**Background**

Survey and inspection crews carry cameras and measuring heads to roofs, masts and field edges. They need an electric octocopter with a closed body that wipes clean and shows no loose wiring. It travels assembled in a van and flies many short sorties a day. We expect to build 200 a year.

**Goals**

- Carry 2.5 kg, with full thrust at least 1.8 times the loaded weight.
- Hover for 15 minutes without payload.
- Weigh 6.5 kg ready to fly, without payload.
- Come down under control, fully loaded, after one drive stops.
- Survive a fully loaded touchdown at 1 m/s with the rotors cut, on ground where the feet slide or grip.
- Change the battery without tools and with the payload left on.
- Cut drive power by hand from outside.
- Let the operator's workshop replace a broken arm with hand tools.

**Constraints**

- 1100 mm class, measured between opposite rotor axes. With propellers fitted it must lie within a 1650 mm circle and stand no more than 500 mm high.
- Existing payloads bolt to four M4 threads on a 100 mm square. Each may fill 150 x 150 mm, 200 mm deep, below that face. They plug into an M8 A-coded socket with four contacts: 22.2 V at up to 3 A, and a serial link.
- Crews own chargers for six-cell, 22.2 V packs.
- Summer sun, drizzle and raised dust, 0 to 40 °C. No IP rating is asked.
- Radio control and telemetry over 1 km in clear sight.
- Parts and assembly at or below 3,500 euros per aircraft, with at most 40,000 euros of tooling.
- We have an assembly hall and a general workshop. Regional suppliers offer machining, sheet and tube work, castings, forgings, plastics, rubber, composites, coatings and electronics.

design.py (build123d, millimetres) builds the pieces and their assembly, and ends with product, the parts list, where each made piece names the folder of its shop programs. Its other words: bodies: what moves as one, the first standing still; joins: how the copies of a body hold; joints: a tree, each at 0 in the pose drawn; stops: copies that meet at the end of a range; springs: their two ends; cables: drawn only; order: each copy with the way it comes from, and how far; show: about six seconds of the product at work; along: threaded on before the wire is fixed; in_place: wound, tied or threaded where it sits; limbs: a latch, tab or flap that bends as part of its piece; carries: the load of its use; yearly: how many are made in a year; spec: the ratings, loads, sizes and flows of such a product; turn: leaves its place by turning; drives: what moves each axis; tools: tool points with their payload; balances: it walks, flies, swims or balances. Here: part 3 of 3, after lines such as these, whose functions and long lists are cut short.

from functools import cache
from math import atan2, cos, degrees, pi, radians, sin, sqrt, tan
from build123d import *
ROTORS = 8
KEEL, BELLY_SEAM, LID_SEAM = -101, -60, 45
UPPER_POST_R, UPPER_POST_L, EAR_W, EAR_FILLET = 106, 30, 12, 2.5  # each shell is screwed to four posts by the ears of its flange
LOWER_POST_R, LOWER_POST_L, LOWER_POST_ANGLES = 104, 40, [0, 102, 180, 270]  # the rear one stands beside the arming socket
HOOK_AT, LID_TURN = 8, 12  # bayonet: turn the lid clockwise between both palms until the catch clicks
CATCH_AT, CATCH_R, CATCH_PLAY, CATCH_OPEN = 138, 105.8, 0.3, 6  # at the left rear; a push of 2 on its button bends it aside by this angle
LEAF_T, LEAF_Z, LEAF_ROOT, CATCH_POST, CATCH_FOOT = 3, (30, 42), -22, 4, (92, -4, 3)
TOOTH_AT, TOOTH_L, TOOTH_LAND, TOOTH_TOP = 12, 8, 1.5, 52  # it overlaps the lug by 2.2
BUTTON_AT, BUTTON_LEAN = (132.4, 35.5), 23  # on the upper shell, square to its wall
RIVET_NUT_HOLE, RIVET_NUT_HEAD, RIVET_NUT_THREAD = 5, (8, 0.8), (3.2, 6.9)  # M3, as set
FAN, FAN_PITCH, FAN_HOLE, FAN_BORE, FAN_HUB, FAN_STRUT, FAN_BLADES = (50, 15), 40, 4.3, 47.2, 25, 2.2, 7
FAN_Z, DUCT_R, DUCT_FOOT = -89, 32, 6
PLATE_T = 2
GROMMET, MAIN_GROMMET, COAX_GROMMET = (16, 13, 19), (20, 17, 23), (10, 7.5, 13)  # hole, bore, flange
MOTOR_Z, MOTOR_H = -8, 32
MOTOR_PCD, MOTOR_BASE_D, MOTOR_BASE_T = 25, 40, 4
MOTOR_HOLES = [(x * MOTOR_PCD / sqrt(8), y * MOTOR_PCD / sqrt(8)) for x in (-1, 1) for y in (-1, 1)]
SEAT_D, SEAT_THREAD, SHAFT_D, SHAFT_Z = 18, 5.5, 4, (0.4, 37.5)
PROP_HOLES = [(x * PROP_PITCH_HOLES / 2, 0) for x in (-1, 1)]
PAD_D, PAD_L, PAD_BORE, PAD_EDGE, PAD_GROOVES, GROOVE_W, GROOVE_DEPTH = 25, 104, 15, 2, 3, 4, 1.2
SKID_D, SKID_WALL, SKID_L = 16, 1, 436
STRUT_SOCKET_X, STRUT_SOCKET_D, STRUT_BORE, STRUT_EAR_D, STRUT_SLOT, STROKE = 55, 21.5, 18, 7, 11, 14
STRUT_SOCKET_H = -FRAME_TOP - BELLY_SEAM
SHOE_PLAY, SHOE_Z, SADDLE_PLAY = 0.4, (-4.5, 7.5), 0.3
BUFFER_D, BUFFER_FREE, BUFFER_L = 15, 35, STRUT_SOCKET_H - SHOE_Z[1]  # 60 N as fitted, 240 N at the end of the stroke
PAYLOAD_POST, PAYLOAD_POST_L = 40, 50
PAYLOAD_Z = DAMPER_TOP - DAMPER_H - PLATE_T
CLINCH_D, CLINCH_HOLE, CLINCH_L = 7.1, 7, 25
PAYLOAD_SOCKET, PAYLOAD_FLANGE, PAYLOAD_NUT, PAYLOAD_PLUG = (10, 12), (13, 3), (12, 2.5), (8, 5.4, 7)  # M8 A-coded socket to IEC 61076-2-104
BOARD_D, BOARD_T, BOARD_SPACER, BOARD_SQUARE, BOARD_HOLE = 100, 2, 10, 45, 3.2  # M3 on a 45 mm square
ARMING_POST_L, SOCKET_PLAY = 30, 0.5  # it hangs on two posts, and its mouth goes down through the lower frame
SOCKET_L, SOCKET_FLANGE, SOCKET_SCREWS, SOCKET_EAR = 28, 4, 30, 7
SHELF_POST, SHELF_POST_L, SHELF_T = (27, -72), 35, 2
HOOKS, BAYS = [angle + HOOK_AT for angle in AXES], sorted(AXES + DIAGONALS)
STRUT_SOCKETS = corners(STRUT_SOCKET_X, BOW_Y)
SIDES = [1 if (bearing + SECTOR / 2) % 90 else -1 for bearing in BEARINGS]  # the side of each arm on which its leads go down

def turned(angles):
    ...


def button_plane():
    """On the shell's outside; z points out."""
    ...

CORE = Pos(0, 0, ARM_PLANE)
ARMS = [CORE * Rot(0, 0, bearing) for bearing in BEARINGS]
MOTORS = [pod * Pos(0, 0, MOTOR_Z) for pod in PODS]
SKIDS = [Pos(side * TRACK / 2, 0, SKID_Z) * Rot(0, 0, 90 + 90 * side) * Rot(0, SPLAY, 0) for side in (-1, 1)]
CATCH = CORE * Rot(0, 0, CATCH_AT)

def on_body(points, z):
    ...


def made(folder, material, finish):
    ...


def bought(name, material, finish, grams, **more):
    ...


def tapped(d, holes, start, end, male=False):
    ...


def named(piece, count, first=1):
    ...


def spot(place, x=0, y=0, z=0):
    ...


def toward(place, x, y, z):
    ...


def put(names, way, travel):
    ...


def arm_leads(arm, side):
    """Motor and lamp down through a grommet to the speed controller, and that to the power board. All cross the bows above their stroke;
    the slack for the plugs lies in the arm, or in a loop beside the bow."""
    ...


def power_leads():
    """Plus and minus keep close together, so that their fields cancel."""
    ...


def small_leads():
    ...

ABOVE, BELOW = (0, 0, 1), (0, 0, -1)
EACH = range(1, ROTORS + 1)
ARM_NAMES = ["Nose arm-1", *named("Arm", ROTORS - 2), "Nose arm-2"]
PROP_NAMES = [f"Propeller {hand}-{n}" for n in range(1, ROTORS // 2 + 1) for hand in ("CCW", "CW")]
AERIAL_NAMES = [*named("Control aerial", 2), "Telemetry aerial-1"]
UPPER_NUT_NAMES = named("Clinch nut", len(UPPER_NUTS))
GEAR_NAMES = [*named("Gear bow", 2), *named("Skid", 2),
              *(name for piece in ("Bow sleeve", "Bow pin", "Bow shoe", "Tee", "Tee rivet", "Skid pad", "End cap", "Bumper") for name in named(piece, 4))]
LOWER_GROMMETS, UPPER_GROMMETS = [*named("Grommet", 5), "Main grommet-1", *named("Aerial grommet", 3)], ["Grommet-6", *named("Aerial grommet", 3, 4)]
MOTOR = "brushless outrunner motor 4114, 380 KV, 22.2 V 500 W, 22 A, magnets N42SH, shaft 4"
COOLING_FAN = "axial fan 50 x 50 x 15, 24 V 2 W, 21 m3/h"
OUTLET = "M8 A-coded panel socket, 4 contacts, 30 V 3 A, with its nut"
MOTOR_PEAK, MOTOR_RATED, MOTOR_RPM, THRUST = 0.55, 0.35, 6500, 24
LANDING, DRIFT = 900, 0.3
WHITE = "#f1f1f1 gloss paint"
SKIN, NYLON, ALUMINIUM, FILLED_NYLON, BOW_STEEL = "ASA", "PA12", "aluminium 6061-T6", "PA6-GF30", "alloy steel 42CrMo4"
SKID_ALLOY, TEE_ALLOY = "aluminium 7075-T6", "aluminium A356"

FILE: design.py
def bell_parts(n):
    return [*(f"Motor {part}-{n}" for part in ("magnet ring", "cover", "shaft", "clip")), *named("Motor bearing inner ring", 2, 2 * n - 1)]


def motor_parts(n):
    return [*(f"Motor {part}-{n}" for part in ("base", "stator", "windings")), *named("Motor bearing outer ring", 2, 2 * n - 1), *bell_parts(n)]


def clamp_steps(n):
    return [{"group": f"clamp {n}", "steps": [{"put": [f"Root clamp-{n}"]}, put(named("Clamp dowel", 2, 2 * n - 1), BELOW, 12)]},
            put(f"@clamp {n}", ABOVE, 15),
            put(named("Clamp screw", 2, 2 * n - 1), BELOW, 15)]


def arm_steps(n):
    """Each arm is finished on the bench, slid into its clamp, locked and pinched before the next."""
    return [{"group": f"arm {n}", "steps": [
                {"put": [f"Pod-{n}"]},
                put(named("Pod insert", 4, 4 * n - 3), ABOVE, 35),
                put(f"Position lamp-{n}", BELOW, 15),
                put(ARM_NAMES[n - 1], toward(ARMS[n - 1], -1, 0, 0), 35),
                put(f"Pod rivet-{n}", BELOW, 10),
                {"put": [f"Arm seal-{n}"], "in_place": "wound"},
                put(f"Bulkhead-{n}", ABOVE, 40),
                put(named("Bulkhead screw", 4, 4 * n - 3), ABOVE, 35),
                put(motor_parts(n), ABOVE, 40),
                put(named("Motor screw", 4, 4 * n - 3), BELOW, 20)]},
            put(f"@arm {n}", toward(ARMS[n - 1], 1, 0, 0), 40),
            put(f"Lock screw-{n}", ABOVE, 15),
            put(named("Pinch screw", 2, 2 * n - 1), ABOVE, 35)]


def skid_steps(n):
    """Tees, pads and caps go on the skid; then it is bonded to a leg of each bow."""
    ends = ((2 * n - 1, (0, -1, 0)), (2 * n, (0, 1, 0)))
    return [{"group": f"skid {n}", "steps": [
                {"put": [f"Skid-{n}"]},
                *[put(f"Tee-{tee}", (0, side, 0), SKID_L / 2) for tee, side in ((n, -1), (n + 2, 1))],
                put([f"Tee rivet-{n}", f"Tee rivet-{n + 2}"], toward(SKIDS[n - 1], 1, 0, 0), 10),
                *[put(f"{piece}-{end}", way, PAD_L + 10) for piece in ("Skid pad", "End cap", "Bumper") for end, way in ends]]},
            put(f"@skid {n}", toward(SKIDS[n - 1], 0, 0, -1), 30)]


product = {
    "name": "Eight-rotor dome drone, 1100 mm",
    "yearly": 200,
    "pieces": {
        "Upper shell": made("upper_shell", SKIN, WHITE),
        "Lower shell": made("lower_shell", SKIN, WHITE),
        "Lid": made("lid", SKIN, WHITE),
        "Belly cover": made("belly_cover", SKIN, WHITE),
        "Seam tongue": made("seam_tongue", SKIN, "white plastic"),
        "Lid hook": made("lid_hook", NYLON, "light grey plastic"),
        "Lid catch": made("lid_catch", NYLON, "light grey plastic"),
        "Fan duct": made("fan_duct", NYLON, "light grey plastic"),
        "Upper frame": made("upper_frame", ALUMINIUM, "black anodised"),
        "Lower frame": made("lower_frame", ALUMINIUM, "black anodised"),
        "Root clamp": made("root_clamp", ALUMINIUM, "aluminium"),
        "Arm": made("arm", ALUMINIUM, WHITE),
        "Nose arm": made("arm", ALUMINIUM, "#d0101a gloss paint"),
        "Pod": made("pod", FILLED_NYLON, WHITE),
        "Pod cap": made("pod_cap", FILLED_NYLON, WHITE),
        "Bulkhead": made("bulkhead", ALUMINIUM, "aluminium"),
        "Propeller plate": made("propeller_plate", ALUMINIUM, WHITE),
        "Gear bow": made("gear_bow", BOW_STEEL, WHITE),
        "Strut socket": made("strut_socket", ALUMINIUM, "aluminium"),
        "Strut cap": made("strut_cap", ALUMINIUM, "aluminium"),
        "Bow shoe": made("bow_shoe", NYLON, "light grey plastic"),
        "Skid": made("skid", SKID_ALLOY, WHITE),
        "Tee": made("tee", TEE_ALLOY, WHITE),
        "Skid pad": made("skid_pad", "foam", "#2e2e30 foam"),
        "End cap": made("end_cap", "ABS", "#b0141a plastic"),
        "Battery tray": made("battery_tray", NYLON, "light grey plastic"),
        "Battery mat": made("battery_mat", "rubber EPDM", "black rubber"),
        "Payload plate": made("payload_plate", ALUMINIUM, "black anodised"),
        "Shelf": made("shelf", "phenolic laminate", "#b9b47a plastic"),
        "Power board": made("power_board", "FR4", "green"),
        **{f"Propeller {hand}": bought(f"carbon propeller 15 x 5.5 {hand}, balanced, 4 mm pilot and two M3 at 12", "carbon fibre laminate", WHITE, 22) for hand in ("CCW", "CW")},
        "Motor base": bought(MOTOR, "aluminium 7075", "black anodised", 15, threads=tapped(3, MOTOR_HOLES, 0, MOTOR_BASE_T)),
        "Motor stator": bought(MOTOR, "electrical steel", "steel", 62),
        "Motor windings": bought(MOTOR, "copper", "copper", 34),
        "Motor bearing outer ring": bought(MOTOR, "bearing steel", "steel", 1.2),
        "Motor bearing inner ring": bought(MOTOR, "bearing steel", "steel", 0.5),
        "Motor magnet ring": bought(MOTOR, "steel and neodymium", "blackened steel", 37.5),
        "Motor cover": bought(MOTOR, "aluminium 7075", "aluminium", 10, threads=tapped(3, PROP_HOLES, MOTOR_H, MOTOR_H - SEAT_THREAD)),
        "Motor shaft": bought(MOTOR, "stainless steel 420", "steel", 3.6),
        "Motor clip": bought(MOTOR, "stainless spring steel", "steel", 0.1),

        "Speed controller": bought("brushless speed controller 40 A, 6S 22.2 V, with lamp output, XT30 and JST GH plugs", "aluminium and FR4", "#28508c anodised", 30),
        "Thermal pad": bought("thermal pad 51 x 22 x 1, self-adhesive", "silicone", "grey rubber", 2.5),
        "Branch fuse": bought("fast surface-mount fuse 30 A 32 V, 10 x 3 x 3", "FR4", "white plastic", 0.3),
        "Regulator": bought("step-down regulator module 22.2 V to 5 V, 3 A, with input fuse, output diode and overvoltage cut-off, 20 x 12 x 5", "FR4", "black plastic", 2.5),
        "Cable tie": bought("cable tie 3.6 x 140, nylon, 180 N", "pa66", "white nylon", 0.7, flexible=True),
        **{name: bought(f"snap-in nylon grommet for a {hole} mm hole, bore {bore}, 2 mm panel", "pa66", "black nylon", grams, flexible=True)
           for name, (hole, bore, _), grams in (("Grommet", GROMMET, 0.6), ("Main grommet", MAIN_GROMMET, 0.8), ("Aerial grommet", COAX_GROMMET, 0.3))},
        "Fan frame": bought(COOLING_FAN, "PBT", "black plastic", 18.6),
        "Fan rotor": bought(COOLING_FAN, "PBT", "dark grey plastic", 12.8),
        "Position lamp": bought("LED signal lamp 5 V 0.1 W, for an 8 mm hole", "PC", "#303034 plastic", 1),
        "Battery": bought("lithium-polymer battery pack 6S 22.2 V 16 Ah, 15 C, with protection board and thermistor", "lithium polymer", "#1e9646 plastic", 2000),  # charged outside; its balance lead is left out
        "Battery strap": bought("hook-and-loop battery strap 16 x 350", "fabric", "black fabric", 5, flexible=True),
        "Main socket": bought("power socket, two 8 mm contacts, 180 A peak, anti-spark, flanged, side outlet, key 31 x 11", "PA6", "#e6b414 plastic", 24,
                              threads=tapped(3, [(0, side * SOCKET_SCREWS / 2) for side in (-1, 1)], 0, SOCKET_FLANGE)),
        "Battery plug": bought("power plug, two 8 mm contacts, 180 A peak, angled, key 31 x 11", "PA6", "#e6b414 plastic", 22),
        "Arming socket": bought("service socket, two 8 mm contacts, 180 A peak, anti-spark, flanged, key 25 x 13", "PA6", "#c81e1e plastic", 22),
        "Arming plug": bought("fused service plug (main switch), two 8 mm contacts bridged by a slow 125 A 32 V fuse, with pull tab, key 25 x 13", "PA6", "#c81e1e plastic", 38),
        "Payload socket": bought(OUTLET, "brass, nickel plated", "nickel", 6.3, threads=tapped(PAYLOAD_SOCKET[0], [(0, 0)], -PAYLOAD_SOCKET[1], 0, male=True)),
        "Payload socket nut": bought(OUTLET, "brass, nickel plated", "nickel", 1, threads=tapped(PAYLOAD_SOCKET[0], [(0, 0)], 0, PAYLOAD_NUT[1])),
        "Current sensor": bought("Hall current sensor 200 A, 5 V, 8 mm window", "PBT", "#2864b4 plastic", 14),
        "Flight controller": bought("flight controller 5 V 2 W with gyros, accelerometers and barometer, 8 outputs and a serial port for the payload", "ABS and FR4", "#e1701e plastic", 32),
        "Receiver": bought("radio receiver 2.4 GHz, 10 channels, 5 V 0.4 W, two aerial sockets", "ABS and FR4", "dark grey plastic", 30),
        "Telemetry radio": bought("telemetry radio 915 MHz, 5 V 0.5 W, aerial socket", "ABS and FR4", "grey plastic", 18),
        "Control aerial": bought("self-adhesive foil aerial 2.4 GHz, with coaxial lead", "polyimide", "black plastic", 1),
        "Telemetry aerial": bought("self-adhesive foil aerial 915 MHz, with coaxial lead", "polyimide", "black plastic", 1.5),
        "Satellite receiver": bought("GNSS receiver with compass, 5 V 0.3 W", "ABS and FR4", "black plastic", 24),
        "Controller mount": bought("self-adhesive damping foam pad 10 x 10 x 6, 0.4 N/mm", "foam", "#3c78c8 foam", 0.1),
        "Payload damper": bought("half of a two-piece rubber isolating bush 12 x 6.5, 30 Shore A, 100 N in compression", "rubber", "black rubber", 0.7),
        "Damper sleeve": bought("aluminium round spacer M4 x 15, plain, outside 6", "aluminium", "aluminium", 0.6),
        "Damper washer": bought("large or penny washer ISO7093 M4, 12 x 1, zinc steel", "mild steel", "zinc steel", 0.77),
        "Lid gasket": bought("soft foam sliding seal 6 x 3 with a polyethylene slip skin, self-adhesive, 30 N a metre when squeezed by a third", "foam", "light grey foam", 1.5),
        "Catch button": bought("sealed silicone push-button cap, snap-in, for a 12 mm hole, 3 mm of travel", "silicone", "#f1f1f1 plastic", 0.6),
        "Seam seal": bought("bead of white polyurethane sealant, elastic, cured in place", "polyurethane rubber", "#f1f1f1 plastic", 0.1),
        "Arm seal": bought("closed-cell foam sealing tape 6 x 1, self-adhesive", "foam", "#f1f1f1 foam", 0.1),
        "Battery pad": bought("self-adhesive soft foam wedge pad 40 x 28 x 5, open-cell", "foam", "#2e2e30 foam", 0.2),
        "Fan filter": bought("fan filter 50 x 50, stainless gauze of 0.3 mm mesh in a plastic frame, washable", "PP", "black plastic", 2),
        "Landing buffer": bought(f"cellular polyurethane buffer {BUFFER_D} x {BUFFER_FREE}, 0.5 g/cm3, 240 N at half its length", "polyurethane foam", "#d8b060 foam", 3.1),
        "Bow pin": bought("slotted spring pin ISO 13337 3 x 16, light duty, 3.5 kN", "spring steel", "oiled spring steel", 0.298, flexible=True),
        "Bow sleeve": bought("rubber sleeve 9 x 2, 19 long", "rubber", "black rubber", 2, flexible=True),
        "Bumper": bought("push-in rubber bumper 10 x 11, barbed stem for a 5 mm hole", "silicone", "#f1f1f1 plastic", 1),
        **{name: bought("blind rivet 3 x 6, dome, aluminium, grip 1.5 to 3.5", "aluminium", "aluminium", 0.3, set=True) for name in ("Tee rivet", "Pod rivet")},
        "Payload post": bought("hexagon standoff M4 x 50, female-female, 7 across flats, aluminium", "aluminium", "aluminium", 5,
                               threads=tapped(4, [(0, 0)], 0, 10) + tapped(4, [(0, 0)], PAYLOAD_POST_L, PAYLOAD_POST_L - 10)),
        **{f"{piece} post": bought(f"hexagon standoff M3 x {length}, female-female, 5.5 across flats, aluminium", "aluminium", "aluminium", grams,
                                   threads=tapped(3, [(0, 0)], 0, 8) + tapped(3, [(0, 0)], length, length - 8))
           for piece, length, grams in (("Upper shell", UPPER_POST_L, 1.9), ("Arming", ARMING_POST_L, 1.9), ("Shelf", SHELF_POST_L, 2.2), ("Lower shell", LOWER_POST_L, 2.5))},
        "Belly nut": bought("open-end blind rivet nut M3, flat head, grip 0.5 to 2, steel", "zinc steel", "zinc steel", 0.9, set=True,
                            threads=tapped(3, [(0, 0)], -RIVET_NUT_THREAD[0], -RIVET_NUT_THREAD[1])),
        "Board spacer": bought("aluminium round spacer M3 x 10, threaded, outside 6", "aluminium", "aluminium", 0.6, threads=tapped(3, [(0, 0)], 0, BOARD_SPACER)),
        "Payload standoff": {"bought": "STANDOFF M4x25"},
        "Clinch nut": {"bought": "CLINCH M3"},
        "Clamp dowel": {"bought": "ISO2338 3x8"},
        **{f"{piece} insert": {"bought": "INSERT M3x4"} for piece in ("Pod", "Tray", "Fan")},
        **{f"{piece} screw": {"bought": size, "finish": "stainless steel"} for size, pieces in {
            "ISO7380 M3x6": ["Bulkhead", "Motor", "Tray", "Board", "Main socket"],
            "ISO7380 M3x8": ["Upper shell", "Lower shell", "Clamp", "Lock", "Strut socket", "Strut cap", "Arming post", "Catch", "Shelf"],
            "ISO7380 M3x10": ["Belly", "Propeller", "Arming socket"], "ISO7380 M3x20": ["Fan"], "ISO4762 M3x30": ["Pinch"],
            "ISO7380 M4x10": ["Payload post"], "ISO7380 M4x25": ["Damper"]}.items() for piece in pieces},
    },
    "bodies": {
        "airframe": ["Lower frame-1"],
        **{f"rotor {n}": [*bell_parts(n), PROP_NAMES[n - 1], f"Pod cap-{n}", f"Propeller plate-{n}", *named("Propeller screw", 2, 2 * n - 1)] for n in EACH},
        "fan": ["Fan rotor-1"],
        "gear": GEAR_NAMES,
    },
    # Screws carry thread locker, which isn't drawn; none is undone for a battery change
    "joins": [
        # An arm is changed with the seam's bead slit and upper shell and belly cover off: unplug it, take out its lock screw, slacken its two pinch screws and draw it out
        *[join for n, arm_name in zip(EACH, ARM_NAMES) for join in (
            [f"Root clamp-{n}", arm_name, "clamp"], *([dowel, f"Root clamp-{n}", "press"] for dowel in named("Clamp dowel", 2, 2 * n - 1)),
            [f"Pod-{n}", arm_name, "glue"], [f"Pod rivet-{n}", arm_name, "stake"], [f"Position lamp-{n}", f"Pod-{n}", "glue"])],
        *[join for n in range(1, 5) for join in (
            [f"Tee-{n}", f"Gear bow-{(n + 1) // 2}", "glue"], [f"Tee-{n}", f"Skid-{2 - n % 2}", "glue"], [f"End cap-{n}", f"Skid-{(n + 1) // 2}", "glue"],
            [f"Tee rivet-{n}", f"Skid-{2 - n % 2}", "stake"], [f"Bow pin-{n}", f"Gear bow-{(n + 1) // 2}", "press"], [f"Bow shoe-{n}", f"Gear bow-{(n + 1) // 2}", "rests"])],
        # Fittings of the formed skins, bonded with methacrylate or snapped in
        *[[tongue, "Lower shell-1", "glue"] for tongue in named("Seam tongue", ROTORS)], ["Fan duct-1", "Belly cover-1", "glue"],
        ["Lid hook-1", "Lid-1", "glue"], ["Catch button-1", "Upper shell-1", "snap"],
        *[[nut, "Lower shell-1", "stake"] for nut in named("Belly nut", 4)],
        *[[bead, shell, "glue"] for bead in named("Seam seal", ROTORS) for shell in ("Upper shell-1", "Lower shell-1")],
        # Adhesive backing or double-sided tape, which peels off for a change; the tape isn't drawn
        ["Lid gasket-1", "Upper shell-1", "glue"], ["Battery mat-1", "Battery tray-1", "glue"], ["Satellite receiver-1", "Shelf-1", "glue"],
        *[[pad, "Battery tray-1", "glue"] for pad in named("Battery pad", 2)], *[[f"Arm seal-{n}", arm_name, "glue"] for n, arm_name in zip(EACH, ARM_NAMES)],
        *[[f"Thermal pad-{n}", other, "glue"] for n in EACH for other in ("Lower frame-1", f"Speed controller-{n}")],
        *[[mount, other, "glue"] for mount in named("Controller mount", 4) for other in ("Upper frame-1", "Flight controller-1")],
        *[[unit, "Upper frame-1", "glue"] for unit in ("Current sensor-1", "Receiver-1", "Telemetry radio-1")],
        *[[aerial, "Lower shell-1", "glue"] for aerial in AERIAL_NAMES],
        # Grommets, rubber and foam, pushed in or stretched on
        *[[grommet, "Lower frame-1", "snap"] for grommet in LOWER_GROMMETS], *[[grommet, "Upper frame-1", "snap"] for grommet in UPPER_GROMMETS],
        *[join for n in range(1, 5) for join in (
            [f"Bow sleeve-{n}", f"Gear bow-{(n + 1) // 2}", "press"], [f"Skid pad-{n}", f"Skid-{(n + 1) // 2}", "press"], [f"Bumper-{n}", f"End cap-{n}", "press"])],
        # Soldered to the board
        *[[part, "Power board-1", "glue"] for part in named("Branch fuse", ROTORS) + named("Regulator", 2)],
        # Clinched into the plates or pressed hot into the nylon; the grooves and knurls that it flows into aren't drawn
        *[[insert, host, "press"] for inserts, host in (
            (named("Payload standoff", 4), "Payload plate-1"), (UPPER_NUT_NAMES, "Upper frame-1"),
            (named("Tray insert", 4), "Battery tray-1"), (named("Fan insert", 4), "Fan duct-1"),
            *((named("Pod insert", 4, 4 * n - 3), f"Pod-{n}") for n in EACH)) for insert in inserts],
        # A ratchet closes the ties, and hook and loop the straps
        *[[f"Cable tie-{n}", f"Speed controller-{n}", "tie"] for n in EACH], *[[strap, "Battery-1", "tie"] for strap in named("Battery strap", 2)],
        # The plugs hold by their sprung contacts and are pulled by hand
        ["Battery plug-1", "Main socket-1", "press"], ["Arming plug-1", "Arming socket-1", "press"],
    ],
    "joints": [*({"name": f"rotor {n}", "type": "hinge", "on": "airframe", "moves": f"rotor {n}", "at": spot(MOTORS[n - 1], z=MOTOR_H / 2), "axis": [0, 0, 1]} for n in EACH),
               {"name": "fan", "type": "hinge", "on": "airframe", "moves": "fan", "at": spot(CORE, z=FAN_Z + FAN[1] / 2), "axis": [0, 0, 1]},
               {"name": "gear", "type": "slide", "on": "airframe", "moves": "gear", "at": spot(CORE, z=BELLY_SEAM), "axis": [0, 0, 1], "range": [0, STROKE]}],
    "stops": [{"joint": "gear", "at": 0, "between": ["Gear bow-1", "Strut cap-1"]}, {"joint": "gear", "at": STROKE, "between": ["Gear bow-1", "Strut socket-1"]}],
    "springs": [{"copy": f"Landing buffer-{n}", "from": ["airframe", spot(place, z=STRUT_SOCKET_H)], "to": ["gear", spot(place, z=SHOE_Z[1])]}
                for n, place in enumerate(on_body(STRUT_SOCKETS, BELLY_SEAM), 1)],
    "limbs": [{"name": "lid catch", "of": "Lid catch-1", "box": [[CATCH_FOOT[0], LEAF_ROOT + LEAF_T, LEAF_Z[0] - 1], [BUTTON_AT[0], TOOTH_AT + TOOTH_L + 1, TOOTH_TOP + 1]],
               "at": spot(CATCH, CATCH_R, LEAF_ROOT + LEAF_T, sum(LEAF_Z) / 2), "axis": [0, 0, 1], "range": [0, CATCH_OPEN]}],
    "drives": [{"joint": f"rotor {n}", "by": [f"Motor stator-{n}", f"Motor magnet ring-{n}"], "rated": MOTOR_RATED, "peak": MOTOR_PEAK, "speed": MOTOR_RPM * 6, "brake": False} for n in EACH],
    "tools": [{"on": "Payload plate-1", "at": spot(CORE, z=PAYLOAD_Z + PLATE_T - CLINCH_L), "payload_kg": 2.5}],
    "balances": True,
    # Rails
    #   22.2 V, 50 A in hover, 80 A with full payload, 176 A for seconds: battery > 8 AWG > battery plug > main socket. Minus goes on to a screw
    #     terminal of the power board. Plus goes through the current sensor to the arming socket, over the arming plug's slow 125 A fuse and to the
    #     other terminal. Pulling that plug from below cuts all drives. The loom's two tails end in lugs with rubber boots, which pass the main grommet.
    #   22.2 V, 22 A peak, eight times: fast 30 A fuse > XT30 socket on the board > 16 AWG pair > 40 A speed controller.
    #   22.2 V, fused at 3 A: board > four-core lead > payload socket. 22.2 V, fused at 0.5 A: board > pair > fan, which runs while armed.
    #   5 V, 1 A of 3 A: either of two regulators on the board, each behind its own diode > flight controller, current sensor and the board's buzzer; the flight controller feeds radios and GNSS.
    # Loads and inputs
    #   Motor 1 to 8: speed controller 1 to 8, by three 16 AWG leads in the arm, on 3.5 mm bullets. No brake or encoder: it senses back EMF.
    #   Position lamp 1 to 8: 5 V output of the same speed controller, by a twin lead in the arm.
    #   Throttle 1 to 8: flight controller > twelve-core lead > board > JST GH socket > twin lead > speed controller.
    #   Payload's serial link, for gimbal and trigger, and the buzzer's transistor: flight controller > the same twelve-core lead > board.
    #   Current sensor: three-core lead > board > six-core power lead, with the battery's voltage > flight controller.
    #   Receiver (with the transmitter's motor-stop switch) and telemetry radio: 5 V, ground and a twin serial lead each, to the flight controller.
    #   GNSS with compass: one six-core lead to the flight controller.
    #   Aerials: one coaxial lead each, two from the receiver and one from the telemetry radio.
    # A twin or multi-core lead is one round cable. The sockets are on the board; the keyed plugs and the lugs at the leads' ends are left out
    "cables": [*(lead for arm_place, side in zip(ARMS, SIDES) for lead in arm_leads(arm_place, side)), *power_leads(), *small_leads()],
    "order": [
        {"put": ["Lower frame-1"]},
        put(LOWER_GROMMETS, ABOVE, 10),
        *[step for n in EACH for step in clamp_steps(n)],
        put(named("Thermal pad", ROTORS), BELOW, 10),
        put(named("Speed controller", ROTORS), BELOW, 15),
        {"put": named("Cable tie", ROTORS), "in_place": "tied"},
        put(named("Strut socket", 4) + named("Payload post", 4) + named("Lower shell post", 4) + named("Board spacer", 4), BELOW, 25),
        put(named("Strut socket screw", 8) + named("Payload post screw", 4) + named("Lower shell screw", 4) + named("Board screw", 4), ABOVE, 25),
        {"group": "power board", "steps": [{"put": ["Power board-1"]}, put(named("Branch fuse", ROTORS) + named("Regulator", 2), BELOW, 10)]},
        put("@power board", BELOW, 45),
        put(named("Board screw", 4, 5), BELOW, 20),
        {"group": "upper frame", "steps": [
            {"put": ["Upper frame-1"]},
            put(UPPER_NUT_NAMES + named("Arming post", 2), BELOW, 10),
            put(named("Arming post screw", 2), ABOVE, 15),
            put(["Main socket-1", "Current sensor-1", "Arming socket-1"], BELOW, 25),  # the finished loom
            put([*UPPER_GROMMETS, "Lid catch-1", "Receiver-1", "Telemetry radio-1", *named("Controller mount", 4), *named("Shelf post", 2), *named("Upper shell post", 4)], ABOVE, 20),
            put(named("Shelf screw", 2) + named("Upper shell screw", 4) + named("Arming socket screw", 2), BELOW, 15),
            put(named("Main socket screw", 2) + named("Catch screw", 2) + ["Flight controller-1"], ABOVE, 35),
            put("Shelf-1", ABOVE, 15),
            put(named("Shelf screw", 2, 3) + ["Satellite receiver-1"], ABOVE, 15)]},
        put("@upper frame", ABOVE, 60),
        put(named("Clamp screw", 2 * ROTORS, 2 * ROTORS + 1), ABOVE, 15),
        *[step for n in EACH for step in arm_steps(n)],
        {"group": "tray", "steps": [{"put": ["Battery tray-1"]}, put(named("Tray insert", 4), BELOW, 10), put("Battery mat-1", ABOVE, 50), put(named("Battery pad", 2), ABOVE, 40)]},
        put("@tray", ABOVE, 90),
        put(named("Tray screw", 4), BELOW, 20),
        {"group": "lower shell", "steps": [
            {"put": ["Lower shell-1"]},
            *[put(tongue, toward(turn, -1, 0, 0), 10) for tongue, turn in zip(named("Seam tongue", ROTORS), turned(BAYS))],
            put(AERIAL_NAMES, ABOVE, 15),
            put(named("Belly nut", 4), BELOW, 10)]},
        put("@lower shell", BELOW, 80),
        put(named("Lower shell screw", 4, 5), BELOW, 15),
        {"group": "upper shell", "steps": [{"put": ["Upper shell-1"]}, put("Lid gasket-1", ABOVE, 20)]},
        put("@upper shell", ABOVE, 75),
        put(named("Upper shell screw", 4, 5), ABOVE, 15),
        {"put": named("Seam seal", ROTORS), "in_place": "poured"},
        put("Catch button-1", toward(button_plane().location, 0, 0, 1), 10),
        {"group": "gear", "steps": [
            {"put": named("Gear bow", 2)},
            *[{"put": [f"Bow sleeve-{n}"], "along": f"Gear bow-{(n + 1) // 2}"} for n in range(1, 5)],
            *[put(named("Bow pin", 2, first), (0, side, 0), 20) for first, side in ((1, -1), (3, 1))],
            *[step for n in (1, 2) for step in skid_steps(n)],
            put(named("Bow shoe", 4), ABOVE, 15)]},
        put(named("Landing buffer", 4), BELOW, 50),
        put("@gear", BELOW, 30),
        put(named("Strut cap", 4), BELOW, 20),
        put(named("Strut cap screw", 8), BELOW, 25),
        {"group": "payload plate", "steps": [
            {"put": ["Payload plate-1"]},
            put(named("Payload standoff", 4) + named("Payload damper", 4), ABOVE, 30),
            put(named("Payload damper", 4, 5), BELOW, 10),
            put(named("Damper sleeve", 4), ABOVE, 20),
            put(named("Damper washer", 4), ABOVE, 10)]},
        put("@payload plate", BELOW, 20),
        put(named("Damper washer", 4, 5), BELOW, 20),
        put(named("Damper screw", 4), BELOW, 30),
        {"group": "belly cover", "steps": [
            {"put": ["Belly cover-1"]},
            put("Fan duct-1", ABOVE, 45),
            put(named("Fan insert", 4), ABOVE, 10),
            put("Fan filter-1", ABOVE, 10),
            put(["Fan frame-1", "Fan rotor-1"], ABOVE, 20),
            put("Payload socket-1", BELOW, 25),
            put(named("Fan screw", 4) + ["Payload socket nut-1"], ABOVE, 25)]},
        put("@belly cover", BELOW, 55),
        put(named("Belly screw", 4), BELOW, 20),
        put(named("Pod cap", ROTORS), ABOVE, 15),
        put(PROP_NAMES, ABOVE, 20),
        put(named("Propeller plate", ROTORS), ABOVE, 15),
        put(named("Propeller screw", 2 * ROTORS), ABOVE, 20),
        {"group": "lid", "steps": [{"put": ["Lid-1"]}, put("Lid hook-1", BELOW, 25)]},
        # These last steps are also the battery change, which needs no tool and leaves the payload alone
        put("Battery-1", ABOVE, 85),
        {"put": named("Battery strap", 2), "in_place": "tied"},
        put("Battery plug-1", ABOVE, 30),
        {**put("@lid", ABOVE, 40), "turn": {"at": spot(CORE), "axis": [0, 0, 1], "angle": LID_TURN}},
        put("Arming plug-1", BELOW, 60),
    ],
    "show": [
        {"light": True, "seconds": 0.5},
        *[{"move": {"fan": 360 * ccw, **{f"rotor {n}": 360 * (ccw if n % 2 else -cw) for n in EACH}}, "seconds": seconds, "steady": True}
          for ccw, cw, seconds in ((1, 1, 1.2), (3, 3, 1.2), (8, 8, 2), (12, 10, 1.3))],
    ],
    "carries": [{"on": named("Payload standoff", 4), "newtons": 25}],
    "spec": {
        "grams": 6500,
        "volts": 22.2, "watts": 1100, "run_hours": 0.25,
        "loads": [{"on": skid, "newtons": round(LANDING / 2 * sqrt(1 + DRIFT ** 2)), "way": [0, DRIFT, 1]} for skid in named("Skid", 2)]
                 + [{"on": f"Motor base-{n}", "newtons": THRUST, "way": [0, 0, 1]} for n in EACH],
    },
}
